**Kick-off: four-legged robot that crawls and rolls**

A university robotics group studies robots that change how they move. It needs a four-legged robot that crawls over clutter, then folds its own legs into a wheel and rolls across open floor. The group's students will run it, open it and repair it, so any drive must come out with hand tools and nothing may be glued shut. We'll build 5 a year. It's a middle-priced research tool: cost matters, but no tooling would ever pay back.

**Targets**
- Standing: within 510 x 510 mm and 330 mm high, with 150 mm clear under the body.
- Rolling: passes a 350 mm opening, and makes at least 0.15 m/s on a level floor.
- It starts rolling and gets back on its feet unaided.
- Payload: 0.12 kg (camera and small computer) in both forms. The group makes the mount.
- Mass: 1.3 kg without payload. If you exceed it, say by how much and why.
- Run time: 45 minutes on its own supply, at 13 W average.
- A stop control on the robot cuts all drives.

**Surroundings**
Indoors, dry, 10 to 35 °C, on hard floors from slippery to grippy, with some dust. It will bump into walls.

**It must mate with**
- the group's 12 V bench supplies, with a 5.5 x 2.1 mm barrel plug
- their USB mini-B leads
- their 38 kHz infrared handsets

**Our shop**
We have a mill, a lathe, a laser cutter, a sheet-metal brake, a router, and filament, resin and nylon powder printers, plus a bench for board assembly. Outside suppliers do castings, moulding, extrusions, rubber, plating, gears and circuit boards. Catalogue parts arrive within a week.

## Design

**What the legs have to carry**

With payload, but without the leads, I design for about 1.58 kg. In a crawl two legs stand, so each takes 1.58 x 9.81 / 2 = 7.75 N. On a grippy floor about 0.8 of that can act sideways at a toe; the plates are checked for all of it. For steady loads the wheel is the harder case, because the folded legs hold the body up at the end of a long lever.

**Design decisions**

1. **Three axes a leg, so that an arc can turn over.** Each leg has swing (vertical axis), lift (level) and twist (along the leg). Swing and lift alone are lighter by four drives, about 218 g. But an arc that curves down for walking can't then curve up over the body, and half the wheel would be missing. With twist, the front arcs fold under and the rear ones turn 180° and fold over.

2. **Rim radius 142.5 mm.**
   - Folded, the rim centres of the two pairs lie about 23 mm apart in height, so the wheel is a slight oval: 2 x 142.5 + 23 = 308 mm one way and 283 mm the other.
   - Standing, the lift axes are 224 mm above the floor and the frame's underside 188 mm.
   - I considered a latch at the toes to close the ring. The toes flex sideways, so a latch would often miss. Each toe stops about 8 mm short of the other pair instead, and the lift drives hold the shape.

3. **Two plates a leg, with the twist servo between them.** A single plate beside the servo would run 20.5 mm off the twist axis. With the axis tilted by 26.5°, that asks 7.75 x 0.0205 x cos 26.5° = 0.14 N·m of the twist drive whenever two legs carry the robot, nearly half its rating. Two plates 38 mm apart centre the load.

4. **3 mm cast acrylic for the plates.**
   - One plate has 125 cm² of area and weighs 125 x 0.3 x 1.18 = 44 g; eight weigh 354 g. In 5 mm they would weigh 590 g, and 3 mm aluminium about 810 g.
   - The price is side stiffness. With all 7.75 N on one toe, 127 mm from the last spacer, where about 24 mm of width is left beside the holes, the stress is 7.75 x 127 / (24 x 3² / 6) = 27 MPa. Cast acrylic breaks near 70. At a hole's edge the stress about doubles, to 54, and repeated steps weaken the sheet: the plates aren't shown to last. Work out their fatigue, and thicken them if needed.

5. **One smart servo for all twelve joints.** It is rated at 0.3 N·m and stalls at 1.5 on 12 V, or 1.5 x 11.1 / 12 = 1.39 on the pack. Small hobby servos of about 0.2 N·m fail in the wheel, and report neither load nor position.

| Axis | Case | Needed | Against 0.3 rated, 1.39 peak |
|---|---|---|---|
| Lift | standing, foot about 40 mm out | 7.75 x 0.04 = 0.31 N·m, less about 0.15 for the leg's own weight | within rating |
| Lift | wheel on the front arcs, 87 mm lever | 0.67 N·m, before leg weight | bursts only |
| Lift | wheel on the rear arcs, 103 mm lever | 0.80 N·m, before leg weight | bursts only |
| Swing | foot slipping at friction 0.8, 94 mm lever | 0.58 N·m | bursts only |
| Lift | foot dragged inward over the floor at friction 0.8, 224 mm lever | 1.39 N·m, on top of the standing load | over the peak |
| Twist | foot slipping sideways at friction 0.8, 226 mm lever | 1.40 N·m | just over the peak |

6. **Forks at swing and lift, a bare horn at twist.** At swing and lift a fork holds the horn on one side and runs on an acetal bush on the other, with 0.2 to 0.3 mm of end play either way, so the servo's plain output bush isn't loaded as a cantilever. Two equal forks, back to back and turned a quarter, make the hip, with 54 mm between axes. At twist there is no room for a second arm, so the horn alone carries the leg. A dragged foot bends it with about 6.2 x 0.25 = 1.55 N·m; whether the servo's bush bears that has to be worked out.

7. **Sintered PA12 for brackets, decks and case.** The largest batch is 60 spacers a year, far too few for a mould. Folded aluminium would need separate pegs, cradles and threaded parts. Printed, the pegs are part of the bracket: pegs locate, M2 screws clamp, and brass inserts take the thread. Servos, brackets and plates share an 8 mm hole grid.

8. **A frame that opens flat.** The hip mounts are screwed on from inside the frame, which is only 38 mm wide. A one-piece printed box would leave no room for a driver. So two laser-cut ABS walls are fitted out flat, then closed on two decks.

9. **Six chains of two servos.** The bus plugs carry 3 A, and a servo draws 1.5 A at stall. One chain of three a leg would reach 4.5 A. Lift and twist of each leg share a chain, and so do the two swing servos of each side. The controller's seventh bus socket is spare. The front twist leads drop between the plates beside the root and pass low over the servo. High over its head they would stand up to about 10 mm outside the tread and wear through. They bridge only the twist axis, which the front legs turn by 6° at most in the present crawl: 30 x 6 x π / 180 = 3 mm where they cross the plate, against about 6 mm of slack. That slack is used up at 6 / 30 x 180 / π = 11°, so a new crawl that twists the front legs further needs longer leads.

10. **An 11.1 V, 900 mAh pack.** At 20C it gives 18 A, which is twelve servos at stall. It lies between two lips on the floor, under a strap.

11. **Rolling by kicks.** The oval wheel has two rests, nose down and tail down. An inertial sensor on the board tells which, and times the pushes of whichever pair is on the floor. Each rest has its own sequence for starting and for getting up. A key on the handset holds the pushes back until it is pressed again, so that the wheel can coast closed through a low opening.

**Making**
- Arc and twin plates: one laser-cut blank, drilled from opposite faces, then annealed at 80 °C against crazing. The blind peg holes are 1.5 mm deep and flat-bottomed, which leaves 1.5 mm of sheet.
- Hinge brackets: printed on edge, so that the layers run round both bends.
- Other brackets: printed lying on their backs.
- Decks: printed pockets up.
- Case halves: printed open side up.
- Walls: laser-cut 3 mm ABS.
- Idler bushes: turned acetal.
- Controller board: four-layer FR4.
- Bought: servos, battery, strap, connectors, switches, receiver, screws, nuts and inserts. The M2 and M3 screws have a locking patch, because liquid locker crazes acrylic and ABS.

**Assembly and service**
1. Slide the nuts into the servo flanges and melt the inserts into the brackets.
2. Screw the root brackets to the twist servo, then the end bracket to its horn. The lift servo covers those horn screws later.
3. Add the arc plate, three spacers and the twin plate, then the lift servo.
4. Join the forks in pairs.
5. Fit the swing servos and mounts to the walls. Screw the decks to the front wall and close with the rear one.
6. Fit each hip, then each leg: horn screws first, then bush and idler screw.
7. Fit the controller's base, board, cover and receiver.
8. Slide in the battery, strap it, and plug in the leads.
9. Set the zeros, fold slowly, and trim the toe gaps.

A leg comes off at its lift fork with five screws and its bus lead. A swing servo also needs the controller off, because the case overhangs its upper screws.

**Check against the brief**

| Target | Verdict |
|---|---|
| 510 x 510 x 330 mm standing | Met: 455 x 433 mm, and about 292 mm high over the lead loops |
| 150 mm under the body | Met: 183 mm below the strap's end |
| 350 mm opening | Met only while it coasts closed: 308 mm over the rims, with the leads inside them. Missed during a push, when a pair of legs opens. A key on the handset holds pushes back there; whether it coasts through has to be tested |
| 0.15 m/s rolling | To be tested; estimate 0.2 to 0.6 |
| Starts and gets up unaided | To be tested; missed if it wedges at a wall |
| 0.12 kg payload | Standing still is within the servos' rating. Missed on a grippy floor if a foot drags in a crawl: 1.39 + 0.16 = 1.55 N·m at the lift. Rolling is to be tested |
| 1.3 kg | Missed: servos 655 g, plates 354 g, battery 75 g and the rest about 380 g make 1.46 kg, plus about 26 g of leads: 0.19 kg over, owing to the four twist drives |
| 45 minutes | Missed: 11.1 x 0.9 / 13 = 0.77 h drains the pack flat; with a fifth kept back it is 0.61 h, or 37 minutes. It needs 1.1 Ah or more, which adds mass; to be tested |
| Stop control | Met: a latching button on the wheel's open axle side cuts the supply to every bus socket |
| 12 V plug, USB, infrared | Met: 5.5 x 2.1 mm jack, mini-B socket, 38 kHz receiver |
| Drives out with hand tools | Met: held by screws and plugs only |
| Middle price | Not costed; get quotes for servos, prints and board before release |
| Crawls over clutter | A toe lifts 224 - 224 cos 16° + 40 sin 16° = 20 mm; ask the group how high its clutter is |
| Wall bumps, dust, slippery floors | Not shown; try them on the sample, and change to polycarbonate plates if the acrylic chips |

**Weak spots**
- Rolling loads the lift servos past their rating, so it must roll in spells and halt at a rest. The model doesn't limit the spells yet; their length has to be worked out from the servos' heating. A loaded landing may push them past stall torque, which would call for stronger ones.
- On a grippy floor a dragged foot can stall the lift and twist servos. The crawl must move all three axes together so that standing feet don't drag; the step left has to be worked out and tested.
- The toes are soft sideways, an estimated 3.7 mm per newton for a whole leg. Look at this first on the sample, and add a spacer nearer the toes if they sway too far.
- The front twist leads and the rear right one run only about 1 mm inside the tread where they round the servo, and a wire that bows out will wear. Inspect them often: a bared wire can short and burn. The root brackets must get clips that hold them in; the model has none.
- The servos have no brake. After a stop the legs sag slowly.
- Halted on its back against a wall, the wheel may stay wedged. A stroke that pushes off the wall itself has to be worked out and tested.

**Next**
1. Work out the crawl without dragging feet, the stroke off a wall and the limit on rolling spells. Put them into the model that follows, along with the lead clips and a pack of at least 1.1 Ah; it lacks them all. Work out the plates' fatigue and the load on the twist servos' bushes too.
2. Try the leads, the crawl, the opening and the wall on the sample, then every other target that is still to be tested.
3. Release it only once all of these are settled: a crawl that still stalls needs stronger servos, with plugs, fuses and a pack that carry their stall current.

design.py (build123d, millimetres) builds the pieces and their assembly, and ends with product, the parts list, where each made piece names the folder of its shop programs. Its other words: bodies: what moves as one, the first standing still; joins: how the copies of a body hold; joints: a tree, each at 0 in the pose drawn; cables: drawn only; order: each copy with the way it comes from, and how far; show: about six seconds of the product at work; yearly: how many are made in a year; spec: the ratings, loads, sizes and flows of such a product; drives: what moves each axis; tools: tool points with their payload; balances: it walks, flies, swims or balances. Part 1 of 2:

FILE: design.py
"""A four-legged robot that crawls on its arcs, or folds them into a wheel and rolls."""

import math

from build123d import *


# ---------------------------------------------------------------- fasteners
M2, M2_HOLE, M2_HEAD, M2_HEAD_H, M2_SINK = 2, 2.3, 4, 1.6, 4.4
M3, M3_HOLE, M3_HEAD, M3_HEAD_H = 3, 3.2, 5.6, 2.4
TAPPER, TAPPER_L, TAPPER_HEAD, TAPPER_HEAD_H, TAPPER_HOLE, TAPPER_PILOT = 2.2, 9.5, 4.2, 1.8, 2.5, 1.7
NUT_AF, NUT_H, NUT_SLOT = 4, 1.6, 4.1
INSERT_D, INSERT_L = 3, 3  # heat-set, M2
PEG_D, PEG_L, PEG_PLAY, LEAD_IN = 3, 2.5, 0.2, 0.4  # pegs locate, screws clamp
GRID = 8  # servos, brackets and plates share one grid of holes
SQUARE = [(a * GRID, b * GRID) for a in (1, -1) for b in (1, -1)]
CROSS = [(GRID, 0), (0, GRID), (-GRID, 0), (0, -GRID)]  # the horn's four holes
CENTRE_HOLE = 8

# ---------------------------------------------------------------- servo, Dynamixel AX-12A: z is the output axis, x points to the tail
SERVO_HEAD, SERVO_TAIL, SERVO_HALF = 11.5, 38.5, 16
WAIST, FLANGE_H, FLANGE_FROM, FLANGE_EDGE = 1.5, 6, 1.5, 2.5
FLANGE_ROW = SERVO_HALF - FLANGE_EDGE
FLANGE_X = [5.5 + k * GRID for k in range(4)]
TAIL_X = SERVO_TAIL - FLANGE_EDGE
FLANGE_NUT_Z = 12.6
PANEL_HALF, PANEL_FROM, PANEL_END, FRONT_Z, BACK_Z = 9.4, 9, 31.5, 18, 18.5
HORN_D, HORN_Z, HORN_T, HORN_SHAFT, HORN_CUP = 22, 20, 5, 6, 6
IDLER_THREAD, IDLER_SEAT_D = 7, 12  # the seat's face is 40 from the horn's
SERVO_LAMP_X, SERVO_LAMP = 26, 4.5
SERVO_SCREWS, SERVO_EAR_R = [(-5.5, side * 11.8) for side in (1, -1)], 4.1  # the case screws in its head
HORN_SCREW_Z, HORN_SCREW_CROSS = HORN_Z - 1.3, (2.8, 0.7, 2)
BUS_X, BUS_Y, BUS_DEPTH = 16.5, 4.6, 6.7  # the two bus sockets in its back

# ---------------------------------------------------------------- plugs and sockets, Molex SPOX 5264 and 5268
PIN_PITCH, PLUG_T, PLUG_L, PLUG_RIM = 2.5, 3.9, 7.9, 1.5
SOCKET_H, SOCKET_L, SOCKET_RIM, SOCKET_DEPTH = 4.9, 8, 2.5, 6
WIRE_D, PLUG_GRIP = 1.4, 0.04  # a plug is this much thicker than its socket
XT30, XT30_NOSE, XT30_GRIP, XT30_PITCH, BATTERY_WIRE_D = (10.2, 13, 5.2), (8.6, 3.8, 6), 6.4, 5, 2  # battery connector

# ---------------------------------------------------------------- hinge bracket and idler
HINGE_REACH, HINGE_BASE, HINGE_ARM, HINGE_HALF, HINGE_NOSE = 27, 4, 3.5, 12.5, 11.5
HINGE_OUT = HORN_Z + HINGE_ARM
HINGE_BEND, HINGE_TAPER, HINGE_TAPER_END = 6, 6, 19
HINGE_WINDOW = (20, 24.5, 9.5)  # from, to, width
HORN_SINK = 1.5
END_FLOAT, CRADLE = 0.3, (6, 13.5, 1.2)  # at the idler arm; from, to and height of the horn's stop
TWIN_PEG_D, TWIN_PEG_L, TWIN_PEG_AT = 2, 2, (9, 5)
BUSH_D, BUSH_L, BUSH_RIM_D, BUSH_RIM_T, BUSH_SINK_D, BUSH_SINK, BUSH_BREAK = 7.7, 5.4, 10, 1.2, 5.8, 2.2, 0.3
BUSH_RECESS_D, BUSH_RECESS = 10.6, 1

# ---------------------------------------------------------------- channel brackets: z = 0 is the back, the tabs stand up at y = +-TAB_OUT
CHANNEL_BASE, CHANNEL_HALF, TAB_R, TAB_WEB, TAB_PLAY, TAB_SINK, TAB_LEAD = 3, 12.5, 4, 2.5, 0.15, 1.5, 0.5
TAB_OUT = SERVO_HALF + CHANNEL_BASE
TAB_IN = SERVO_HALF + TAB_PLAY
SPACER_POCKET, SPACER_POCKET_H, SPACER_PEGS, SPACER_PEG_Z = (10, 22, 3), 1.4, (-3, 3), 2.5
END_BASE, END_SINK, END_TOP = 4, 2, 20
ROOT_FROM, ROOT_TO, ROOT_X = -10.5, 25.5, 1  # along the servo; ROOT_X is the middle of the plate's screws
ROOT_PEGS, ROOT_NECK, ROOT_WINDOW = (-8, 18), 11.5, (7, 8, 2)
ROOT_TABS, MOUNT_TABS = FLANGE_X[0::2], FLANGE_X[1::2]
MOUNT_X = FLANGE_X[2]

# ---------------------------------------------------------------- arc plate: x runs out along the twist axis, y up, from the middle of the twist servo
PLATE_T, PLATE_HOLE = 3, 2.4
PLATE_PEG_L, PEG_HOLE_L = 1.2, 1.5  # the brackets' pegs stand in flat-bottomed blind holes of its inner face
RIM_AT, RIM_R = (-72.5, -94.5), 142.5
HOLLOW_AT, HOLLOW_R = (-74.5, -104), 107
LOBE_ANGLE, RIM_END, HOLLOW_END, TIP_R = 50, -115.5, -106.5, 4.5
SPACERS = [((49, -61), 8), ((46.5, -136), -5), ((-3, -199), -25)]  # middle and slant of each pair of screws
ROOT_SCREWS = [(GRID, GRID - ROOT_X), (-GRID, -GRID - ROOT_X)]
TIP_HOLES = [(-89.5, -227), (-87, -214.5)]

# ---------------------------------------------------------------- frame: the origin is its middle
FRAME_L, FRAME_W, FRAME_H, WALL_T, WALL_HOLE = 92, 44, 68, 3, 2.4
HIP_RISE = 2  # of the hips above its middle
DECK_W, DECK_T, DECK_SKIN, DECK_POST = FRAME_W - 2 * WALL_T, 6, 2, 6
CORNER_X, CORNER_Z = FRAME_L / 2 - DECK_T / 2, FRAME_H / 2 - DECK_T / 2
DECK_Z, DECK_PEG_D = FRAME_H / 2 - DECK_T, 2.1  # the decks' pegs stand in holes of the walls' grid
PEG_SLOT = 3.8  # a hip mount's inner peg stands in a hole, its outer one in a slot of this length
WINDOW, WINDOW_Z = (10.5, 6.5, 2), (20.5, 0, -20.5)
SLOT, SLOT_X, SLOT_Z = (12, 6, 1), 24, 24.3  # the battery plug passes through
WALL_GRID = [(0, 12), (0, 8), (0, -8), (0, -12), (0, -28), (8, 13), (8, 8), (8, -8), (8, -12), (8, -20), (17, 30), (25, 30), (33, 30)]
WALL_PORTS, WALL_PORT_D = [(12.5, 24.5), (12.5, 17), (12.5, 3)], 3
BATTERY, BATTERY_LIP, BATTERY_PLAY = (72, 20, 34), (2, 16, 6), 0.5
STRAP_X, STRAP_W, STRAP_T, STRAP_END = 4, 10, 1.2, 5

# ---------------------------------------------------------------- controller: the origin is on the upper deck
CASE_L, CASE_W, CASE_H, CASE_R, CASE_WALL, CASE_SKIN = 88, 54, 24, 3, 2, 1.5
FOOT, FOOT_AT, FOOT_H = (24, 15), (30, 12), 3
BUMP_FROM, BUMP_TO, BUMP_H = 10.5, 34.5, 27
SEAM_Z, LIP_H, CASE_PLAY = 11.8, 1, 0.2
BOARD_L, BOARD_W, BOARD_T, BOARD_R, BOARD_Z = 83, 49, 1.6, 2, 11.4
BOARD_TOP = BOARD_Z + BOARD_T
POST_AT, POST_D, POST_FLOOR = (38.5, 21.5), 7.4, 1.6
PROPS, PROP_D = [(0, 4), (0, -18), (0, 21), (-25, 3)], 4  # under the buttons and sockets
MOUTH_X, MOUTH_Y = CASE_L / 2 - 0.5, CASE_W / 2 - 0.5
# a port is the middle of its mouth, and the angle by which it is turned from facing -y
FRONT_PORTS = [(x, -MOUTH_Y, 0) for x in (-6, 5, 16)]
END_PORTS = [(-MOUTH_X, -8, -90), (MOUTH_X, 10, 90)]
REAR_PORTS = [(x, MOUTH_Y, 180) for x in (-5.5, 5.5)]
BUS_PORTS = FRONT_PORTS + END_PORTS + REAR_PORTS
AUX_PORT, AUX = (MOUTH_X, -1.5, 90), (11, 6.4, 4.3)
JACK_PORT, JACK = (-28, -MOUTH_Y, 0), (9, 14.4, 11)
USB_PORT, USB = (28, -26, 0), (7.7, 9.2, 4)
BATTERY_PORT, RECEIVER_PORT = (-18.5, MOUTH_Y - 1, 180), (18, MOUTH_Y, 180)
SWITCH_PORT, SWITCH, SWITCH_CAP_D, SWITCH_CAP_L = (-CASE_L / 2, 11, -90), (8.8, 14, 8.6), 7.5, 6.3  # on the wheel's axle side
RECEIVER, RECEIVER_GRIP, EYE_R = (22, 12, 9), 5, 2.5
RECEIVER_AT = ((BUMP_FROM + BUMP_TO) / 2, CASE_W / 2, 21.5)
RECEIVER_BELOW, BOSS_D, BOSS_L = 3, 4.6, 5.5
HEAVY_PINS = [(BATTERY_PORT, 1.9, [(-2.5, 13.1), (2.5, 13.1)]), (JACK_PORT, 1.6, [(0, 13.7), (0, 7.7), (4.7, 10.7)])]
BUTTONS, BUTTON, BUTTON_STEM, BUTTON_H = [(0, 11.5), (0, -3.5), (-10, 4), (10, 4), (-5, -11.5), (5, -11.5)], (6, 6, 3.6), 3.5, 12
LAMPS, LAMP_D, BUZZER_AT = [(20 + 3.5 * k, 15) for k in range(4)], 2, (28, -17)

# ---------------------------------------------------------------- axes and pose
HIP_X, HIP_Y = 52, FRAME_W / 2 + TAB_OUT
HIP_L = 2 * HINGE_REACH
THIGH_L, TWIST_RISE = SERVO_TAIL + END_BASE + HORN_Z, GRID  # at this rise the folded rims of both pairs have their centres one above the other
SPLAY, LIFT = 45, 26.5  # all four legs stand alike
TOE_RISE = 0.4  # the rounded toe ends short of the rim's lowest point
HIP_Z = RIM_R - TOE_RISE - (THIGH_L + RIM_AT[0]) * math.sin(math.radians(LIFT)) - (TWIST_RISE + RIM_AT[1]) * math.cos(math.radians(LIFT))
FOLD_UNDER, FOLD_OVER = -98, 55  # lift of the front and the rear legs in the wheel, from the stance: each toe ends 8 mm short of the other pair
LEGS = {"front left": (-1, -1), "front right": (1, -1), "rear left": (-1, 1), "rear right": (1, 1)}


def polar(centre, radius, angle):
    return Vector(centre) + Vector(radius, 0).rotate(Axis.Z, angle)


def corners(x, y):
    return [(a * x, b * y) for a in (1, -1) for b in (1, -1)]


def row(pins, pitch=PIN_PITCH):
    return [(k - (pins - 1) / 2) * pitch for k in range(pins)]


def width(pins, rim):
    return (pins - 1) * PIN_PITCH + 2 * rim


def port(x, y, angle, z=0):
    return Pos(x, y, z) * Rot(0, 0, angle)


ON_FLOOR = (Align.CENTER, Align.CENTER, Align.MIN)
FROM_MOUTH = (Align.CENTER, Align.MIN, Align.MIN)
# a flange hole is its place, and the angle at which its nut slot opens
SIDE_HOLES = [(x, side * FLANGE_ROW, side * 90) for x in FLANGE_X for side in (1, -1)]
TAIL_HOLES = [(TAIL_X, side * GRID, 0) for side in (1, -1)]
FACES = [Rot(0, 0, 0), Rot(180, 0, 0)]
# the holes of an arc plate
SCREW_HOLES = [*map(Vector, ROOT_SCREWS + TIP_HOLES), *[polar(at, end * GRID, slant) for at, slant in SPACERS for end in (1, -1)]]
PEG_HOLES = [*[Vector(0, -x) for x in ROOT_PEGS],
             *[(port(*at, slant) * Pos(x, CHANNEL_BASE + FLANGE_EDGE - SPACER_PEG_Z)).position for at, slant in SPACERS for x in SPACER_PEGS]]


# ================================================================ legs
def lobe():
    """Centre and radius of the round root, which touches both arcs."""
    way = polar((0, 0), 1, LOBE_ANGLE)
    span = polar(RIM_AT, RIM_R, LOBE_ANGLE) - Vector(HOLLOW_AT)
    radius = (span.length ** 2 - HOLLOW_R ** 2) / (2 * (HOLLOW_R + span.dot(way)))
    return polar(RIM_AT, RIM_R - radius, LOBE_ANGLE), radius


def plate_outline():
    centre, radius = lobe()
    on_rim = polar(RIM_AT, RIM_R, LOBE_ANGLE)
    on_hollow = centre + (Vector(HOLLOW_AT) - centre).normalized() * radius
    toe, heel = polar(RIM_AT, RIM_R, RIM_END), polar(HOLLOW_AT, HOLLOW_R, HOLLOW_END)
    with BuildSketch() as outline:
        with BuildLine():
            ThreePointArc(on_rim, polar(RIM_AT, RIM_R, 0), toe)
            Line(toe, heel)
            ThreePointArc(heel, polar(HOLLOW_AT, HOLLOW_R, 0), on_hollow)
            ThreePointArc(on_hollow, polar(centre, radius, LOBE_ANGLE + 90), on_rim)
        make_face()
        fillet(outline.vertices().sort_by(Axis.Y)[:2], TIP_R)
    return outline.sketch


def plate_blank():
    """The sheet as it is cut."""
    with BuildPart() as blank:
        extrude(plate_outline(), amount=PLATE_T)
    return blank.part


def make_arc_plate():
    """One solid sheet; its inner face is on top."""
    with BuildPart() as plate:
        add(plate_blank())
        with Locations(*SCREW_HOLES):
            Hole(PLATE_HOLE / 2)
        with Locations(*[Pos(at.X, at.Y, PLATE_T) for at in PEG_HOLES]):
            Hole((PEG_D + PEG_PLAY) / 2, PEG_HOLE_L)
    return plate.part


def make_twin_plate():
    """The same blank, drilled from its other face."""
    with BuildPart() as plate:
        add(mirror(make_arc_plate(), Plane.XY.offset(PLATE_T / 2), mode=Mode.PRIVATE))
    return plate.part


def channel(start, end, tabs, base=CHANNEL_BASE, on_servo=True):
    """The blank of a bracket: a base, and a round tab at each flange hole. The tabs straddle a servo, or hold inserts."""
    holes = [(x, base + FLANGE_EDGE) for x in tabs]
    with BuildPart() as blank:
        with BuildSketch(Plane.XZ) as side:
            with Locations((start, 0)):
                Rectangle(end - start, base + TAB_WEB - 0.5, align=Align.MIN)
            with Locations(*holes):
                Circle(TAB_R)
            fillet([v for v in side.vertices() if abs(v.Y - (base + TAB_WEB - 0.5)) < 0.01 and start + 1 < v.X < end - 1], 1.5)
            with Locations(*holes):
                Circle((M2_HOLE if on_servo else INSERT_D) / 2, mode=Mode.SUBTRACT)
        extrude(amount=TAB_OUT, both=True)
        with Locations((0, 0, base)):
            Box(4 * (end - start), 2 * (TAB_IN if on_servo else TAB_OUT - INSERT_L), 2 * TAB_R, align=ON_FLOOR, mode=Mode.SUBTRACT)
        chamfer(blank.edges().filter_by(Axis.X).group_by(Axis.Z)[0], 0.5)
        if on_servo:
            with BuildSketch(Plane.YZ):  # lead-in
                with Locations((0, base + FLANGE_EDGE + TAB_R)):
                    Trapezoid(2 * (TAB_IN + TAB_LEAD), 2 * TAB_LEAD, 60, rotation=180, align=(Align.CENTER, Align.MIN))
            extrude(amount=2 * (end - start), both=True, mode=Mode.SUBTRACT)
            for y in (TAB_OUT, TAB_SINK - TAB_OUT):
                with BuildSketch(Plane.XZ.offset(-y)):
                    with Locations(*holes):
                        Circle(M2_SINK / 2)
                extrude(amount=TAB_SINK, mode=Mode.SUBTRACT)
    return blank.part


def peg(d=PEG_D, length=PEG_L):
    """Stands on z = 0, with a lead-in at its tip."""
    with BuildPart() as pin:
        Cylinder(d / 2, length, align=ON_FLOOR)
        chamfer(pin.edges().sort_by(Axis.Z)[-1], LEAD_IN)
    return pin.part


def make_spacer():
    with BuildPart() as spacer:
        add(channel(-CHANNEL_HALF, CHANNEL_HALF, (-GRID, GRID), on_servo=False))
        with BuildSketch(Plane.XY.offset(CHANNEL_BASE)):  # pocket in the top of the base, between two solid rails from tab to tab
            RectangleRounded(*SPACER_POCKET)
        extrude(amount=-SPACER_POCKET_H, mode=Mode.SUBTRACT)
        Hole(CENTRE_HOLE / 2)
        with Locations(*SQUARE, *CROSS):
            Hole(M2_HOLE / 2)
        with Locations(*[Pos(x, side * TAB_OUT, SPACER_PEG_Z) * Rot(-side * 90, 0, 0) for x in SPACER_PEGS for side in (1, -1)]):  # two pegs into each plate
            add(peg(length=PLATE_PEG_L))
    return spacer.part


def make_root_bracket():
    """Lies between the twist servo and an arc plate, and has holes for the inserts of either hand"""
    with BuildPart() as bracket:
        add(channel(ROOT_FROM, ROOT_TO, ROOT_TABS))
        with BuildSketch():  # narrow beside the servo's head
            with Locations((ROOT_TABS[0] - TAB_R - 0.5, 0)):
                Rectangle(2 * TAB_OUT, 4 * TAB_OUT, align=(Align.MAX, Align.CENTER))
            Rectangle(4 * TAB_OUT, 2 * ROOT_NECK, mode=Mode.SUBTRACT)
            with Locations(*[(sum(ROOT_PEGS) / 2 + x, 0) for x in (-GRID / 2 - 1, GRID / 2 + 1)]):
                RectangleRounded(*ROOT_WINDOW)
            with Locations((ROOT_TABS[1] - 3, GRID + 1), (ROOT_TABS[1] - 3, -GRID - 1)):
                RectangleRounded(*ROOT_WINDOW, rotation=90)
        extrude(amount=TAB_OUT, mode=Mode.SUBTRACT)
        with BuildSketch(Plane.XZ):  # room for the horn
            with Locations((0, TAB_OUT)):
                Circle(HORN_D / 2 + 0.4)
        extrude(amount=TAB_OUT, both=True, mode=Mode.SUBTRACT)
        with Locations(*[(ROOT_X + x, y) for x, y in SQUARE]):
            Hole(INSERT_D / 2)
        with Locations(*[Pos(x, 0, 0) * Rot(180, 0, 0) for x in ROOT_PEGS]):
            add(peg(length=PLATE_PEG_L))
    return bracket.part


def make_end_bracket():
    """Caps the tail of the lift servo and carries the twist servo's horn, off its centre line."""
    with BuildPart() as bracket:
        add(channel(-CHANNEL_HALF, END_TOP, (-GRID, GRID), END_BASE))
        with Locations(Pos(TWIST_RISE, 0, END_BASE)):
            with Locations(*CROSS):
                CounterBoreHole(M2_HOLE / 2, M2_SINK / 2, END_SINK)
        with Locations((-GRID, GRID), (-GRID, -GRID)):
            Hole(CENTRE_HOLE / 2 - 1)
        with Locations(Pos(TWIST_RISE, 0, 0) * Rot(180, 0, 0)):  # pilot for the horn
            add(peg(HORN_CUP - 0.3, 1))
    return bracket.part


def make_hip_mount():
    with BuildPart() as mount:
        add(channel(-CHANNEL_HALF, CHANNEL_HALF, (-GRID, GRID)))
        Hole(CENTRE_HOLE / 2)
        with Locations(*SQUARE):
            Hole(INSERT_D / 2)
        with Locations(*[Pos(x, y, 0) * Rot(180, 0, 0) for x, y in CROSS[0::2]]):
            add(peg())
    return mount.part


def make_hinge_bracket():
    """A fork about z: the arm at +z is screwed to the horn, the other runs on the idler bush."""
    inner = HINGE_REACH - HINGE_BASE
    shoulder = polar((0, 0), HINGE_NOSE, 90 + HINGE_TAPER)
    with BuildPart() as fork:
        with BuildSketch():
            with BuildLine():
                ThreePointArc((-HINGE_NOSE, 0), polar((0, 0), HINGE_NOSE, 135), shoulder)
                TangentArc(shoulder, (HINGE_TAPER_END, HINGE_HALF), tangent=polar((0, 0), 1, HINGE_TAPER))
                Polyline((HINGE_TAPER_END, HINGE_HALF), (HINGE_REACH, HINGE_HALF), (HINGE_REACH, 0))
                mirror(about=Plane.XZ)
            make_face()
        extrude(amount=HINGE_OUT, both=True)
        with BuildSketch(Plane.XZ):
            with Locations((HINGE_REACH, 0)):
                RectangleRounded(4 * HINGE_REACH, 2 * HINGE_OUT, HINGE_BEND, align=(Align.MAX, Align.CENTER))
            with Locations((inner, HORN_Z)):
                RectangleRounded(3 * HINGE_REACH, 2 * HORN_Z + END_FLOAT, HINGE_BEND - HINGE_ARM, align=Align.MAX, mode=Mode.SUBTRACT)
        extrude(amount=HINGE_REACH, both=True, mode=Mode.INTERSECT)
        noses = [e for e in fork.edges() if abs(abs(e.center().Z + END_FLOAT / 2) - HORN_Z - END_FLOAT / 2) < 0.01 and e.center().X < inner - HINGE_BEND]
        chamfer(noses, LEAD_IN)
        with BuildSketch(Plane.XY.offset(HORN_Z)):  # the horn slides in until it lies in this cradle
            with Locations((CRADLE[0], 0)):
                Rectangle(CRADLE[1] - CRADLE[0], HORN_D, align=(Align.MIN, Align.CENTER))
            Circle((HORN_D + PEG_PLAY) / 2, mode=Mode.SUBTRACT)
        extrude(amount=-CRADLE[2])
        # cable windows through both bends
        start, end, wide = HINGE_WINDOW
        with Locations(*[((start + end) / 2, 0, z) for z in (HINGE_OUT, -HINGE_OUT)]):
            Box(end - start, wide, 2 * (HINGE_ARM + 1), mode=Mode.SUBTRACT)
        # arms
        with Locations((0, 0, HINGE_OUT)):
            with Locations(*CROSS):
                CounterBoreHole(M2_HOLE / 2, M2_SINK / 2, HORN_SINK)
            with Locations((2 * GRID, GRID), (2 * GRID, -GRID)):
                Hole(M2 / 2)
        with Locations(Pos(0, 0, -HINGE_OUT) * Rot(180, 0, 0)):
            CounterBoreHole(CENTRE_HOLE / 2, BUSH_RECESS_D / 2, BUSH_RECESS)
        chamfer(fork.edges().filter_by(GeomType.CIRCLE).filter_by(lambda e: abs(e.radius - CENTRE_HOLE / 2) < 0.01).sort_by(Axis.Z)[0], 0.3)  # lead-in for the bush
        # base: two pegs, two screws and two inserts meet their mates in a twin that is turned by a quarter
        with BuildSketch(Plane.YZ.offset(inner)):
            Circle(CENTRE_HOLE / 2)
            with Locations(*CROSS[0::2]):
                Circle(INSERT_D / 2)
            with Locations(*CROSS[1::2], *corners(GRID, 2 * GRID)):
                Circle(M2_HOLE / 2)
            with Locations(*corners(*TWIN_PEG_AT[::-1])):
                Circle((TWIN_PEG_D + PEG_PLAY) / 2)
            with Locations((0, 2 * GRID), (0, -2 * GRID)):
                SlotOverall(6, M2_HOLE)
        extrude(amount=HINGE_BASE, mode=Mode.SUBTRACT)
        with Locations(*[Pos(HINGE_REACH, y, z) * Rot(0, 90, 0) for y, z in corners(*TWIN_PEG_AT)[0::3]]):
            add(peg(TWIN_PEG_D, TWIN_PEG_L))
    return fork.part


def make_idler_bush():
    """Stands on the servo's back at z = 0."""
    neck = BUSH_L - BUSH_RIM_T
    with BuildPart() as bush:
        with BuildSketch(Plane.XZ):
            Polygon((M3_HOLE / 2, 0), (BUSH_D / 2 - BUSH_BREAK, 0), (BUSH_D / 2, BUSH_BREAK), (BUSH_D / 2, neck), (BUSH_RIM_D / 2, neck), (BUSH_RIM_D / 2, BUSH_L),
                    (BUSH_SINK_D / 2, BUSH_L), (BUSH_SINK_D / 2, BUSH_L - BUSH_SINK), (M3_HOLE / 2, BUSH_L - BUSH_SINK), align=None)
        revolve(axis=Axis.Z)
    return bush.part


# ================================================================ frame
def make_wall():
    mounts, pegs = ([(side * (HIP_X - MOUNT_X + x), HIP_RISE + z) for side in (1, -1) for x, z in holes] for holes in (SQUARE, CROSS[0::2]))
    with BuildPart() as wall:
        with BuildSketch():
            RectangleRounded(FRAME_L, FRAME_H, 1)
            with Locations(*[(0, z) for z in WINDOW_Z]):
                RectangleRounded(*WINDOW, mode=Mode.SUBTRACT)
            with Locations((SLOT_X, SLOT_Z), (-SLOT_X, SLOT_Z)):
                RectangleRounded(*SLOT, mode=Mode.SUBTRACT)
            with Locations(*corners(CORNER_X, CORNER_Z), *corners(GRID, DECK_Z), *mounts, *sorted({(side * x, z) for x, z in WALL_GRID for side in (1, -1)})):
                Circle(WALL_HOLE / 2, mode=Mode.SUBTRACT)
            with Locations(*[(side * x, z) for x, z in WALL_PORTS for side in (1, -1)]):
                Circle(WALL_PORT_D / 2, mode=Mode.SUBTRACT)
            with Locations(*pegs[1::2]):
                Circle((PEG_D + PEG_PLAY) / 2, mode=Mode.SUBTRACT)
            with Locations(*pegs[0::2]):
                SlotOverall(PEG_SLOT, PEG_D + PEG_PLAY, mode=Mode.SUBTRACT)
        extrude(amount=WALL_T)
    return wall.part


def make_deck():
    """Floor and roof of the frame: z = 0 is its inside, and it is ribbed outside."""
    with BuildPart() as deck:
        Box(FRAME_L, DECK_W, DECK_T, align=ON_FLOOR)
        with BuildSketch(Plane.XY.offset(DECK_SKIN)):  # pockets
            Rectangle(FRAME_L - 2 * DECK_SKIN, DECK_W - 2 * DECK_SKIN)
            with Locations(*corners(CORNER_X, DECK_W / 2 - TAPPER_L / 2)):
                Rectangle(DECK_POST, TAPPER_L, mode=Mode.SUBTRACT)
            with Locations(*corners(*FOOT_AT)):
                Circle(DECK_POST / 2, mode=Mode.SUBTRACT)
            with Locations((STRAP_X, 0)):
                Rectangle(STRAP_W + 2 * DECK_SKIN + 1, DECK_W, mode=Mode.SUBTRACT)
        extrude(amount=DECK_T, mode=Mode.SUBTRACT)
        with BuildSketch():  # slots for the strap, pilots for the controller
            with Locations(*[(STRAP_X, side * (BATTERY[1] / 2 + STRAP_T)) for side in (1, -1)]):
                Rectangle(STRAP_W + 1, 2 * STRAP_T)
            with Locations(*corners(*FOOT_AT)):
                Circle(TAPPER_PILOT / 2)
        extrude(amount=DECK_T, mode=Mode.SUBTRACT)
        with Locations(*[Pos(x, y, DECK_T / 2) * Rot(-math.copysign(90, y), 0, 0) for x, y in corners(CORNER_X, DECK_W / 2)]):
            Hole(TAPPER_PILOT / 2, TAPPER_L - WALL_T + 1)
        with Locations(*[Pos(x, y, 0) * Rot(-math.copysign(90, y), 0, 0) for x, y in corners(GRID, DECK_W / 2)]):  # pegs into the walls, each on a boss
            Cylinder(DECK_SKIN, DECK_SKIN, align=(Align.CENTER, Align.CENTER, Align.MAX))
            add(peg(DECK_PEG_D))
        with Locations(*[(side * ((BATTERY[0] + BATTERY_LIP[0]) / 2 + BATTERY_PLAY), 0, -BATTERY_LIP[2]) for side in (1, -1)]):  # the battery lies between two lips
            Box(*BATTERY_LIP, align=ON_FLOOR)
        chamfer(deck.edges().group_by(Axis.Z)[0], LEAD_IN)
    return deck.part


# ================================================================ controller
def case_outline(inset=0):
    with BuildSketch() as outline:
        RectangleRounded(CASE_L - 2 * inset, CASE_W - 2 * inset, CASE_R - inset)
    return outline.sketch


def make_controller_base():
    floor = FOOT_H + CASE_SKIN
    with BuildPart() as base:
        extrude(Pos(0, 0, FOOT_H) * case_outline(), amount=SEAM_Z - FOOT_H)
        chamfer(base.edges().group_by(Axis.Z)[0], 0.8)
        extrude(Pos(0, 0, SEAM_Z) * case_outline((CASE_WALL + CASE_PLAY) / 2), amount=LIP_H)
        extrude(Pos(0, 0, floor) * case_outline(CASE_WALL), amount=CASE_H, mode=Mode.SUBTRACT)
        with BuildSketch():
            with Locations(*corners(*FOOT_AT)):
                RectangleRounded(*FOOT, 2)
        extrude(amount=FOOT_H)
        with BuildSketch(Plane.XY.offset(floor)):
            with Locations(*corners(*POST_AT)):
                Circle(POST_D / 2)
            with Locations(*PROPS):
                Circle(PROP_D / 2)
        extrude(amount=BOARD_Z - floor)
        with Locations(*[(x, y, BOARD_Z) for x, y in corners(*POST_AT)]):
            Hole(TAPPER_PILOT / 2, BOARD_Z - floor + 0.5)
        with Locations(*corners(*FOOT_AT)):
            Hole(TAPPER_HOLE / 2)
        # finger recesses under the plugs
        with Locations((0, -CASE_W / 2, FOOT_H)):
            Box(41, 1.6, SEAM_Z - FOOT_H - 1, align=ON_FLOOR, mode=Mode.SUBTRACT)
        with Locations((CASE_L / 2, 4, FOOT_H), (-CASE_L / 2, -4, FOOT_H)):
            Box(1.6, 22, SEAM_Z - FOOT_H - 1, align=ON_FLOOR, mode=Mode.SUBTRACT)
        with Locations((USB_PORT[0], -CASE_W / 2, BOARD_Z - USB[2] - CASE_PLAY)):
            Box(USB[0] + 2 * CASE_PLAY, 3 * CASE_WALL, CASE_H, align=ON_FLOOR, mode=Mode.SUBTRACT)
    return base.part


def shared_window(first, first_wide, last, last_wide):
    """Port, width and height of one window for a row of sockets."""
    start, end = Vector(first[:2]), Vector(last[:2])
    middle = (start + end) / 2 + (end - start).normalized() * (last_wide - first_wide) / 4
    return (middle.X, middle.Y, first[2]), (end - start).length + (first_wide + last_wide) / 2, SOCKET_H


def make_controller_cover():
    bumps = [(side * (BUMP_FROM + BUMP_TO) / 2, -CASE_W / 4) for side in (1, -1)]
    bus = width(3, SOCKET_RIM)
    windows = [shared_window(FRONT_PORTS[0], bus, FRONT_PORTS[2], bus), shared_window(AUX_PORT, AUX[0], END_PORTS[1], bus), shared_window(REAR_PORTS[0], bus, RECEIVER_PORT, width(4, SOCKET_RIM)),
               (END_PORTS[0], bus, SOCKET_H), (JACK_PORT, JACK[0], JACK[2]), (BATTERY_PORT, XT30[0], XT30[2]), (SWITCH_PORT, SWITCH[0], SWITCH[2])]
    inward = Pos(*RECEIVER_AT) * Rot(90, 0, 0)
    with BuildPart() as cover:
        extrude(Pos(0, 0, SEAM_Z + CASE_PLAY) * case_outline(), amount=CASE_H - SEAM_Z - CASE_PLAY)  # the seam stays open, so that the posts clamp the board
        fillet(cover.edges().group_by(Axis.Z)[-1], 1)
        with BuildSketch(Plane.XY.offset(BOARD_TOP)):
            with Locations(*bumps):
                RectangleRounded(BUMP_TO - BUMP_FROM, CASE_W / 2, 1.5)
        extrude(amount=BUMP_H - BOARD_TOP)
        fillet(cover.edges().group_by(Axis.Z)[-1], 1)
        extrude(case_outline(CASE_WALL), amount=CASE_H - CASE_SKIN, mode=Mode.SUBTRACT)
        extrude(case_outline((CASE_WALL - CASE_PLAY) / 2), amount=BOARD_TOP, mode=Mode.SUBTRACT)
        with BuildSketch():
            with Locations(*bumps):
                Rectangle(BUMP_TO - BUMP_FROM - 2 * CASE_SKIN, CASE_W / 2 - 2 * CASE_WALL)
        extrude(amount=BUMP_H - CASE_SKIN, mode=Mode.SUBTRACT)
        with BuildSketch(Plane.XY.offset(BOARD_TOP)):
            with Locations(*corners(*POST_AT)):
                Circle(POST_D / 2)
        extrude(amount=CASE_H - CASE_SKIN - BOARD_TOP)
        with Locations((*PROPS[0], BOARD_TOP + CASE_PLAY)):  # props the top against a thumb
            Cylinder(PROP_D / 2, CASE_H - CASE_SKIN - BOARD_TOP - CASE_PLAY, align=ON_FLOOR)
        with Locations(*[(x, y, CASE_H) for x, y in corners(*POST_AT)]):
            CounterBoreHole(TAPPER_HOLE / 2, TAPPER_HEAD / 2 + 0.3, CASE_H - BOARD_TOP - POST_FLOOR)
        with Locations(*[inward * Pos(x, 0, CASE_WALL / 2) for x in (GRID, -GRID)]):  # bosses and a peg for the receiver
            Cylinder(BOSS_D / 2, BOSS_L - CASE_WALL / 2, align=ON_FLOOR)
        with Locations(*[inward * Pos(x, 0, 0) * Rot(180, 0, 0) for x in (GRID, -GRID)]):
            Hole(TAPPER_PILOT / 2, BOSS_L)
        with Locations(inward * Rot(180, 0, 0)):
            add(peg())
        for at, wide, high in windows:
            with Locations(port(*at)):
                Box(wide + 2 * CASE_PLAY, 3 * CASE_WALL, BOARD_TOP + high + CASE_PLAY, align=ON_FLOOR, mode=Mode.SUBTRACT)
        with Locations(*BUTTONS):
            Hole(BUTTON_STEM / 2 + 0.3)
        with Locations(*[(x, y, CASE_H) for x, y in BUTTONS]):  # a dish for the fingertip
            CounterSinkHole(BUTTON_STEM / 2 + 0.3, BUTTON_STEM, counter_sink_angle=130)
        with Locations(*LAMPS, BUZZER_AT):
            Hole(LAMP_D / 2)
    return cover.part


def make_controller_board():
    with BuildPart() as board:
        with BuildSketch():
            RectangleRounded(BOARD_L, BOARD_W, BOARD_R)
            with Locations(*corners(*POST_AT)):
                Circle(TAPPER_HOLE / 2, mode=Mode.SUBTRACT)
            for at, d, pins in HEAVY_PINS:
                with Locations(*[port(*at) * Pos(*pin) for pin in pins]):
                    Circle(d / 2, mode=Mode.SUBTRACT)
        extrude(amount=BOARD_T)
    return board.part


# ================================================================ bought parts
def make_servo_case():
    length = SERVO_HEAD + SERVO_TAIL - WAIST
    with BuildPart() as case:
        with BuildSketch() as core:
            with Locations((-SERVO_HEAD, 0)):
                Rectangle(length, 2 * (SERVO_HALF - WAIST), align=(Align.MIN, Align.CENTER))
            chamfer(core.vertices().group_by(Axis.X)[0], 3)
        extrude(amount=SERVO_HALF, both=True)
        chamfer([e for e in case.edges() if abs(e.center().Z) > SERVO_HALF - 0.1 and e.center().X < -PANEL_FROM], 1)
        with BuildSketch(*[Plane.XY.offset(z) for z in (SERVO_HALF - FLANGE_H, -SERVO_HALF)]):
            with Locations((FLANGE_FROM, 0)):
                RectangleRounded(SERVO_TAIL - FLANGE_FROM, 2 * SERVO_HALF, 1.5, align=(Align.MIN, Align.CENTER))
            with Locations(*SERVO_SCREWS):  # an ear round each case screw
                Circle(SERVO_EAR_R)
        extrude(amount=FLANGE_H)
        with BuildSketch(Plane.XY.offset(-BACK_Z)):  # raised panels, front and back
            with Locations((-PANEL_FROM, 0)):
                RectangleRounded(PANEL_FROM + PANEL_END, 2 * PANEL_HALF, 2, align=(Align.MIN, Align.CENTER))
        extrude(amount=BACK_Z + FRONT_Z)
        with BuildSketch(*[Plane.XY.offset(z) for z in (7, -7)]):  # seams of the three-part case
            Rectangle(4 * length, 4 * length)
            add(offset(core.sketch_local, -0.3, kind=Kind.INTERSECTION, mode=Mode.PRIVATE), mode=Mode.SUBTRACT)
        extrude(amount=0.15, both=True, mode=Mode.SUBTRACT)
        with Locations((23, 0, FRONT_Z)):  # recess of the type plate
            Box(6, 15, 0.6, mode=Mode.SUBTRACT)
        with BuildSketch(Plane.XY.offset(-HORN_Z)):  # seat of the idler bush, and thrust face for the fork
            Circle(IDLER_SEAT_D / 2)
            Circle(CENTRE_HOLE / 2, mode=Mode.SUBTRACT)
        extrude(amount=HORN_Z - BACK_Z)
        with Locations((SERVO_LAMP_X, 0, -BACK_Z)):  # window of its lamp
            Box(SERVO_LAMP, SERVO_LAMP, 0.8, mode=Mode.SUBTRACT)
        with Locations(*[Pos(x, y, -SERVO_HALF) * Rot(180, 0, 0) for x, y in SERVO_SCREWS]):  # wells of its case screws
            Hole(M2_HEAD / 2 - 0.2, M2_HEAD_H)
        with Locations((0, 0, HORN_Z)):
            CounterBoreHole(HORN_SHAFT / 2 + 0.03, HORN_D / 2 + 0.2, HORN_T + 0.05, 2 * HORN_T + 0.05)
        with Locations(*[port(*hole) * face for hole in SIDE_HOLES + TAIL_HOLES for face in FACES]):
            with Locations((0, 0, SERVO_HALF)):
                Hole(M2_HOLE / 2, FLANGE_H - 0.5)
            with Locations((0.1, 0, FLANGE_NUT_Z - 0.1)):
                Box(2 * FLANGE_EDGE, NUT_SLOT, NUT_H + 0.1, align=ON_FLOOR, mode=Mode.SUBTRACT)
        with Locations(Pos(0, 0, -BACK_Z) * Rot(180, 0, 0)):  # thread of the idler screw
            Hole(M3 / 2, IDLER_THREAD + 1)
        with Locations(*[(BUS_X, side * BUS_Y, -BACK_Z) for side in (1, -1)]):
            Box(PLUG_T, width(3, PLUG_RIM), BUS_DEPTH, align=ON_FLOOR, mode=Mode.SUBTRACT)
    return case.part


def make_servo_horn():
    with BuildPart() as horn:
        with BuildSketch(Plane.XZ):
            Polygon((0, HORN_Z - 2 * HORN_T), (HORN_SHAFT / 2, HORN_Z - 2 * HORN_T), (HORN_SHAFT / 2, HORN_Z - HORN_T), (HORN_D / 2, HORN_Z - HORN_T), (HORN_D / 2, HORN_Z - 0.4),
                    (HORN_D / 2 - 0.4, HORN_Z), (HORN_CUP / 2, HORN_Z), (HORN_CUP / 2, HORN_Z - 2.5), (2.6, HORN_Z - 2.5), (1.6, HORN_SCREW_Z), (0, HORN_SCREW_Z), align=None)
        revolve(axis=Axis.Z)
        with Locations(*[port(0, 0, angle, HORN_SCREW_Z) for angle in (0, 90)]):  # cross recess of its centre screw
            Box(*HORN_SCREW_CROSS, mode=Mode.SUBTRACT)
        with Locations(*CROSS):
            Hole(M2 / 2)
    return horn.part


def pan_screw(d, length, head, high, point):
    with BuildPart() as screw:
        with BuildSketch(Plane.XZ):
            with BuildLine():
                Polyline((0.3 * head, high), (0, high), (0, -length), (0.37 * d if point < d / 2 else 0.2, -length), (d / 2, point - length), (d / 2, 0), (head / 2, 0), (head / 2, 0.45 * high))
                TangentArc((head / 2, 0.45 * high), (0.3 * head, high), tangent=(-0.25, 1))
            make_face()
        revolve(axis=Axis.Z)
        with Locations((0, 0, high)):
            Box(0.5 * head, 0.12 * head, high, mode=Mode.SUBTRACT)
            Box(0.12 * head, 0.5 * head, high, mode=Mode.SUBTRACT)
    return screw.part


def make_screw_m2(length):
    return pan_screw(M2, length, M2_HEAD, M2_HEAD_H, 0.25)


def make_idler_screw():
    return pan_screw(M3, 10, M3_HEAD, M3_HEAD_H, 0.35)


def make_tapping_screw():
    return pan_screw(TAPPER, TAPPER_L, TAPPER_HEAD, TAPPER_HEAD_H, 1.8)


def make_nut():
    with BuildPart() as nut:
        with BuildSketch():
            RegularPolygon(NUT_AF / 2, 6, major_radius=False)
            Circle(M2 / 2, mode=Mode.SUBTRACT)
        extrude(amount=NUT_H)
    return nut.part


def make_insert():
    with BuildPart() as insert:
        with BuildSketch():
            Circle(INSERT_D / 2)
            Circle(M2 / 2, mode=Mode.SUBTRACT)
        extrude(amount=-INSERT_L)
    return insert.part


def make_plug(pins):
    """Its nose is at z = 0, the wires leave at the top."""
    with BuildPart() as plug:
        Box(width(pins, PLUG_RIM), PLUG_T + PLUG_GRIP, PLUG_L, align=ON_FLOOR)
        chamfer(plug.edges().group_by(Axis.Z)[0], 0.4)
        with Locations(*[(x, 0, PLUG_L) for x in row(pins)]):
            Box(1.8, 2.2, 1, mode=Mode.SUBTRACT)
    return plug.part


def make_socket(pins):
    """Stands on the board, its mouth at y = 0."""
    with BuildPart() as socket:
        Box(width(pins, SOCKET_RIM), SOCKET_L, SOCKET_H, align=FROM_MOUTH)
        with Locations((0, 0, SOCKET_H / 2)):
            Box(width(pins, PLUG_RIM), 2 * SOCKET_DEPTH, PLUG_T, mode=Mode.SUBTRACT)
    return socket.part


def make_battery_socket():
    with BuildPart() as socket:
        Box(*XT30, align=FROM_MOUTH)
        with Locations((0, 0, XT30[2] / 2)):
            Box(XT30_NOSE[0], 2 * XT30_NOSE[2], XT30_NOSE[1] - PLUG_GRIP, mode=Mode.SUBTRACT)
    return socket.part


def make_battery_plug():
    with BuildPart() as plug:
        Box(*XT30_NOSE, align=ON_FLOOR)
        chamfer(plug.edges().group_by(Axis.Z)[0], 0.4)
        with Locations((0, 0, XT30_NOSE[2])):
            Box(XT30[0], XT30[2], XT30_GRIP, align=ON_FLOOR)
    return plug.part


def make_aux_socket():
    with BuildPart() as socket:
        Box(*AUX, align=FROM_MOUTH)
        with Locations((0, 0, AUX[2] / 2)):
            with GridLocations(2, 0, 5, 1):
                Box(1, 8, 1, mode=Mode.SUBTRACT)
    return socket.part


def make_power_jack():
    """Takes a barrel plug 5.5 x 2.1."""
    with BuildPart() as jack:
        Box(*JACK, align=FROM_MOUTH)
        with BuildSketch(Plane.XZ):
            with Locations((0, 6.5)):
                Circle(3.15)
                Circle(1, mode=Mode.SUBTRACT)
        extrude(amount=-9, mode=Mode.SUBTRACT)
    return jack.part


def make_usb_socket():
    """USB mini-B."""
    with BuildPart() as socket:
        Box(*USB, align=FROM_MOUTH)
        with BuildSketch(Plane.XZ):
            with Locations((0, USB[2] / 2)):
                Rectangle(6.9, 3.1)
                Rectangle(5, 1, mode=Mode.SUBTRACT)
        extrude(amount=-6, mode=Mode.SUBTRACT)
    return socket.part


def make_power_switch():
    """A latching push button: its cap stands out in front of the mouth."""
    with BuildPart() as switch:
        Box(*SWITCH, align=FROM_MOUTH)
        with Locations(Pos(0, 0, SWITCH[2] / 2) * Rot(90, 0, 0)):
            add(peg(SWITCH_CAP_D, SWITCH_CAP_L))
    return switch.part

def make_button():
    with BuildPart() as button:
        Box(*BUTTON, align=ON_FLOOR)
        Cylinder(BUTTON_STEM / 2, BUTTON_H, align=ON_FLOOR)
    return button.part


def make_battery():
    with BuildPart() as battery:
        Box(*BATTERY, align=ON_FLOOR)
        fillet(battery.edges(), 2)
    return battery.part


def make_battery_strap():
    """Round the battery and the floor, with its lap underneath; z = 0 is the top of the floor."""
    with BuildPart() as strap:
        with BuildSketch(Plane.YZ):
            with Locations((0, -DECK_T - 2 * STRAP_T)):
                RectangleRounded(BATTERY[1] + 2 * STRAP_T, BATTERY[2] + DECK_T + 3 * STRAP_T, 2 + STRAP_T, align=(Align.CENTER, Align.MIN))
            with Locations((0, -DECK_T)):
                Rectangle(BATTERY[1], DECK_T + 2, align=(Align.CENTER, Align.MIN), mode=Mode.SUBTRACT)
            RectangleRounded(BATTERY[1], BATTERY[2], 2, align=(Align.CENTER, Align.MIN), mode=Mode.SUBTRACT)
        extrude(amount=STRAP_W / 2, both=True)
        with BuildSketch(Plane.XZ.offset(BATTERY[1] / 2)):  # its free end hangs below the frame
            with Locations((0, -DECK_T - STRAP_END)):
                SlotOverall(3 * STRAP_W, STRAP_W, rotation=90, align=(Align.MIN, Align.CENTER))
        extrude(amount=STRAP_T)
    return strap.part


def make_receiver():
    """Its back is y = 0, its screw holes lie at z = 0, and its eye looks up."""
    with BuildPart() as receiver:
        with Locations((0, 0, -RECEIVER_BELOW)):
            Box(*RECEIVER, align=FROM_MOUTH)
        fillet(receiver.edges().filter_by(Axis.Y), 1)
        with Locations((0, RECEIVER[1] / 2, RECEIVER[2] - RECEIVER_BELOW)):
            Sphere(EYE_R)
        with Locations(*[Pos(x, RECEIVER[1], 0) * Rot(-90, 0, 0) for x in (GRID, -GRID)]):
            CounterBoreHole(TAPPER_HOLE / 2, TAPPER_HEAD / 2 + 0.1, RECEIVER[1] - RECEIVER_GRIP)
        with Locations(Rot(90, 0, 0)):
            Hole((PEG_D + PEG_PLAY) / 2, PEG_L + 0.5)
    return receiver.part


# ================================================================ where each copy goes, and in which order
PLACES, BODIES, JOINS, JOINTS, DRIVES, CABLES, ORDER = {}, {"body": []}, [], [], [], [], []
FRAME = Pos(0, 0, HIP_Z - HIP_RISE)
CASE = FRAME * Pos(0, 0, FRAME_H / 2)
ON_BOARD = CASE * Pos(0, 0, BOARD_TOP)
X, Y, Z = Vector(1, 0, 0), Vector(0, 1, 0), Vector(0, 0, 1)


def axes(origin, x, z):
    return Plane(origin, x_dir=x, z_dir=z).location


def point(frame, at=(0, 0, 0)):
    return [round(v, 4) for v in (frame * Pos(Vector(at))).position]


def heading(frame, way):
    return [round(v, 6) for v in (frame * Pos(Vector(way).normalized())).position - frame.position]


def copy(piece, body, place):
    PLACES.setdefault(piece, []).append(place)
    name = f"{piece}-{len(PLACES[piece])}"
    BODIES.setdefault(body, []).append(name)
    return name


def step(names, frame, way=Z, travel=15):
    return {"put": names, "from": heading(frame, way), "travel": travel}


def fit(piece, body, places, way=Z, travel=15):
    """Enters a copy at each place, and gives the steps that bring each in along its own axis."""
    steps = {}
    for place in places:
        steps.setdefault(tuple(heading(place, way)), step([], place, way, travel))["put"].append(copy(piece, body, place))
    return list(steps.values())


def aside(name, steps):
    """A sub-assembly that is built on the bench."""
    ORDER.append({"group": name, "steps": steps})
    return ["@" + name]


def with_inserts(name, piece, body, place, mouths):
    """A printed bracket, with an insert melted into each of the holes named."""
    bracket, steps = copy(piece, body, place), fit("Insert M2", body, mouths, travel=8)
    JOINS.extend([insert, bracket, "press"] for one in steps for insert in one["put"])
    return aside(name, [{"put": [bracket]}, *steps])


def servo(joint, frame, fixed, moving, horn_turn, holes):
    """A servo with nuts in the flange holes named: its case, and the steps."""
    case, horn = copy("Servo case", fixed, frame), copy("Servo horn", moving, frame * Rot(0, 0, horn_turn))
    DRIVES.append({"joint": joint, "by": [case, horn], "rated": 0.3, "peak": 1.5, "speed": 354, "brake": False})  # at 12 V; 7 % less at 11.1
    nuts = [frame * port(*hole) * face * Pos(0, 0, FLANGE_NUT_Z) for hole in holes for face in FACES]
    return case, [{"put": [case, horn]}, *fit("Nut M2", fixed, nuts, X, 8)]


def flange_screws(frame, body, holes):
    return fit("Screw M2x6", body, [frame * port(*hole) * face * Pos(0, 0, TAB_OUT - TAB_SINK) for hole in holes for face in FACES])


def on_side(frame, side, x=0):
    """Where a channel bracket sits on the side of a servo."""
    return frame * axes((x, side * TAB_OUT, 0), X, -side * Y)


def hinge_steps(fork, fixed, moving):
    """Four screws into the horn; bush and screw on the servo's back."""
    back = fork * Pos(0, 0, -BACK_Z) * Rot(180, 0, 0)
    return [*fit("Screw M2x6", moving, [fork * Pos(x, y, HINGE_OUT - HORN_SINK) for x, y in CROSS]),
            *fit("Idler bush", fixed, [back]), *fit("Idler screw", fixed, [back * Pos(0, 0, BUSH_L - BUSH_SINK)])]


def plug_in(piece, body, socket, place, length=PLUG_L):
    """Pushes a plug home, and gives the frame of the face at which its wires leave."""
    plug = copy(piece, body, place)
    JOINS.append([plug, socket, "press"])  # a keyed plug, held by its contacts and friction lock and pulled by hand
    PLUGGING.append(step([plug], place, Z, 10))
    return place * Pos(0, 0, length)


def servo_plugs(case, body, frame, sides):
    return [plug_in("Bus plug", body, case, frame * axes((BUS_X, side * BUS_Y, BUS_DEPTH - BACK_Z), Y, -Z)) for side in sides]


def board_plug(piece, socket, at):
    return "body", plug_in(piece, "body", socket, ON_BOARD * port(*at) * axes((0, SOCKET_DEPTH, SOCKET_H / 2), X, -Y))


def lead(start, loop, end, colours=("black",) * 3, pitch=PIN_PITCH, d=WIRE_D):
    """Loose wires from one plug to another, each between pins of one number. Pin 1, the ground, is at a plug's -x end.
    start, end: (body, plug); loop: (body, frame, point, direction, shift from wire to wire toward the ground) on the way."""
    (first, out), (last, into) = start, end
    for x, colour in zip(row(len(colours), pitch), colours):
        way = [[body, point(frame, Vector(at) - Vector(shift) * (x / pitch)), heading(frame, along)] for body, frame, at, along, shift in loop]
        CABLES.append({"d": d, "finish": colour + " plastic", "through": [[first, point(out, X * x), heading(out, Z)], *way, [last, point(into, X * x), heading(into, -Z)]]})


PLUGGING = []

# controller board with its sockets, switch and buttons
board = copy("Controller board", "body", CASE * Pos(0, 0, BOARD_Z))
bus_sockets = {at: copy("Bus socket", "body", ON_BOARD * port(*at)) for at in BUS_PORTS}
battery_socket = copy("Battery socket", "body", ON_BOARD * port(*BATTERY_PORT))
receiver_socket = copy("Receiver socket", "body", ON_BOARD * port(*RECEIVER_PORT))
on_top = [*bus_sockets.values(), battery_socket, receiver_socket, copy("Aux socket", "body", ON_BOARD * port(*AUX_PORT)),
          copy("Power jack", "body", ON_BOARD * port(*JACK_PORT)), copy("Power switch", "body", ON_BOARD * port(*SWITCH_PORT)),
          *[copy("Button", "body", ON_BOARD * Pos(*at)) for at in BUTTONS]]
usb = copy("USB socket", "body", CASE * port(*USB_PORT, BOARD_Z) * Rot(0, 180, 0))
JOINS += [[part, board, "solder"] for part in (*on_top, usb)]
full_board = aside("board", [{"put": [board]}, step(on_top, CASE), step([usb], CASE, -Z)])

# walls
WALLS = {side: FRAME * axes((0, side * DECK_W / 2, 0), -side * X, side * Y) for side in (-1, 1)}
wall_steps = {side: [{"put": [copy("Wall", "body", WALLS[side])]}] for side in WALLS}

# legs
# A lift lead runs from its socket on the controller to an arch over the hip, and has slack for the ends of swing and lift.
LIFT_LOOPS = {
    "front left": ([((-60, -20, 52), (-0.5, -1, 0.4), (-0.8, 1.2, 2.2))], ((34, 16, 64), (1, 0.5, 0), (0, 2, 3)), (73, 47, 20)),
    "front right": ([((62, -6, 52), (0.3, -1, 0.1), (-1.8, -0.5, 1.4))], ((24, 14, 52), (1, 0.6, -0.1), (0, 2, 3)), (46, 56, 20)),
    "rear left": ([((-20, 58, 46), (-1, 0.3, -0.1), (0.6, 2, 1.2))], ((16, 10, 35), (0.3, 1, 0), (0, 0, 2.4)), (46, 57, 20)),
    "rear right": ([((16, 62, 46), (1, 0.7, 0), (1.2, -1.8, 1))], ((34, 40, 44), (1, 0.3, -0.2), (0, 2, 2)), (76, 56, 18))}
# A twist lead lies on the side of its servo that unwinds as the arc turns over.
# In front it crosses the plate between the root and the other pair's toe, then runs low over the head, inside the tread.
LOW_OVER_HEAD = [((-9.5, 20.5, 22), (1, -1, 0), (0.8, 1.4, 2)), ((14, 6, 14), (1, 0, -0.3), (0, 2.4, 0)), ((30, 6, -5), (0, 0, -1), (1.2, 2.6, 0))]
TWIST_LOOPS = {
    "front left": [((33, 32, 17), (1, 0, 0.7), (1.4, 1.2, -1.8)), *LOW_OVER_HEAD],
    "front right": [((22, 44, 20), (0.8, 0, 1), (-1, 2, 0)), *LOW_OVER_HEAD],
    "rear left": [((24, 53, -10), (0.6, 0, -0.8), (-1.8, -1.4, -1)), ((-16, 9, -45), (1, -0.4, -0.1), (0, 0, -2.6)),
                  ((19, 6, -45), (1, 0, 0.2), (0, 2.4, 0)), ((35, 6, -30), (0, 0, 1), (1.2, 2.6, 0))],  # under the tail
    "rear right": [((36, 38, 24), (0.7, -0.3, 0.7), (2.2, 1, -1.4)), ((-10, 8, 24), (1, -0.6, -0.3), (1.6, 2.2, 0)),
                   ((14, 6, 14), (1, 0, -0.3), (0, 2.4, 0)), ((30, 6, -5), (0, 0, -1), (1.2, 2.6, 0))]}  # low over the head, inside the tread
leg_steps, swing_plugs = [], {}
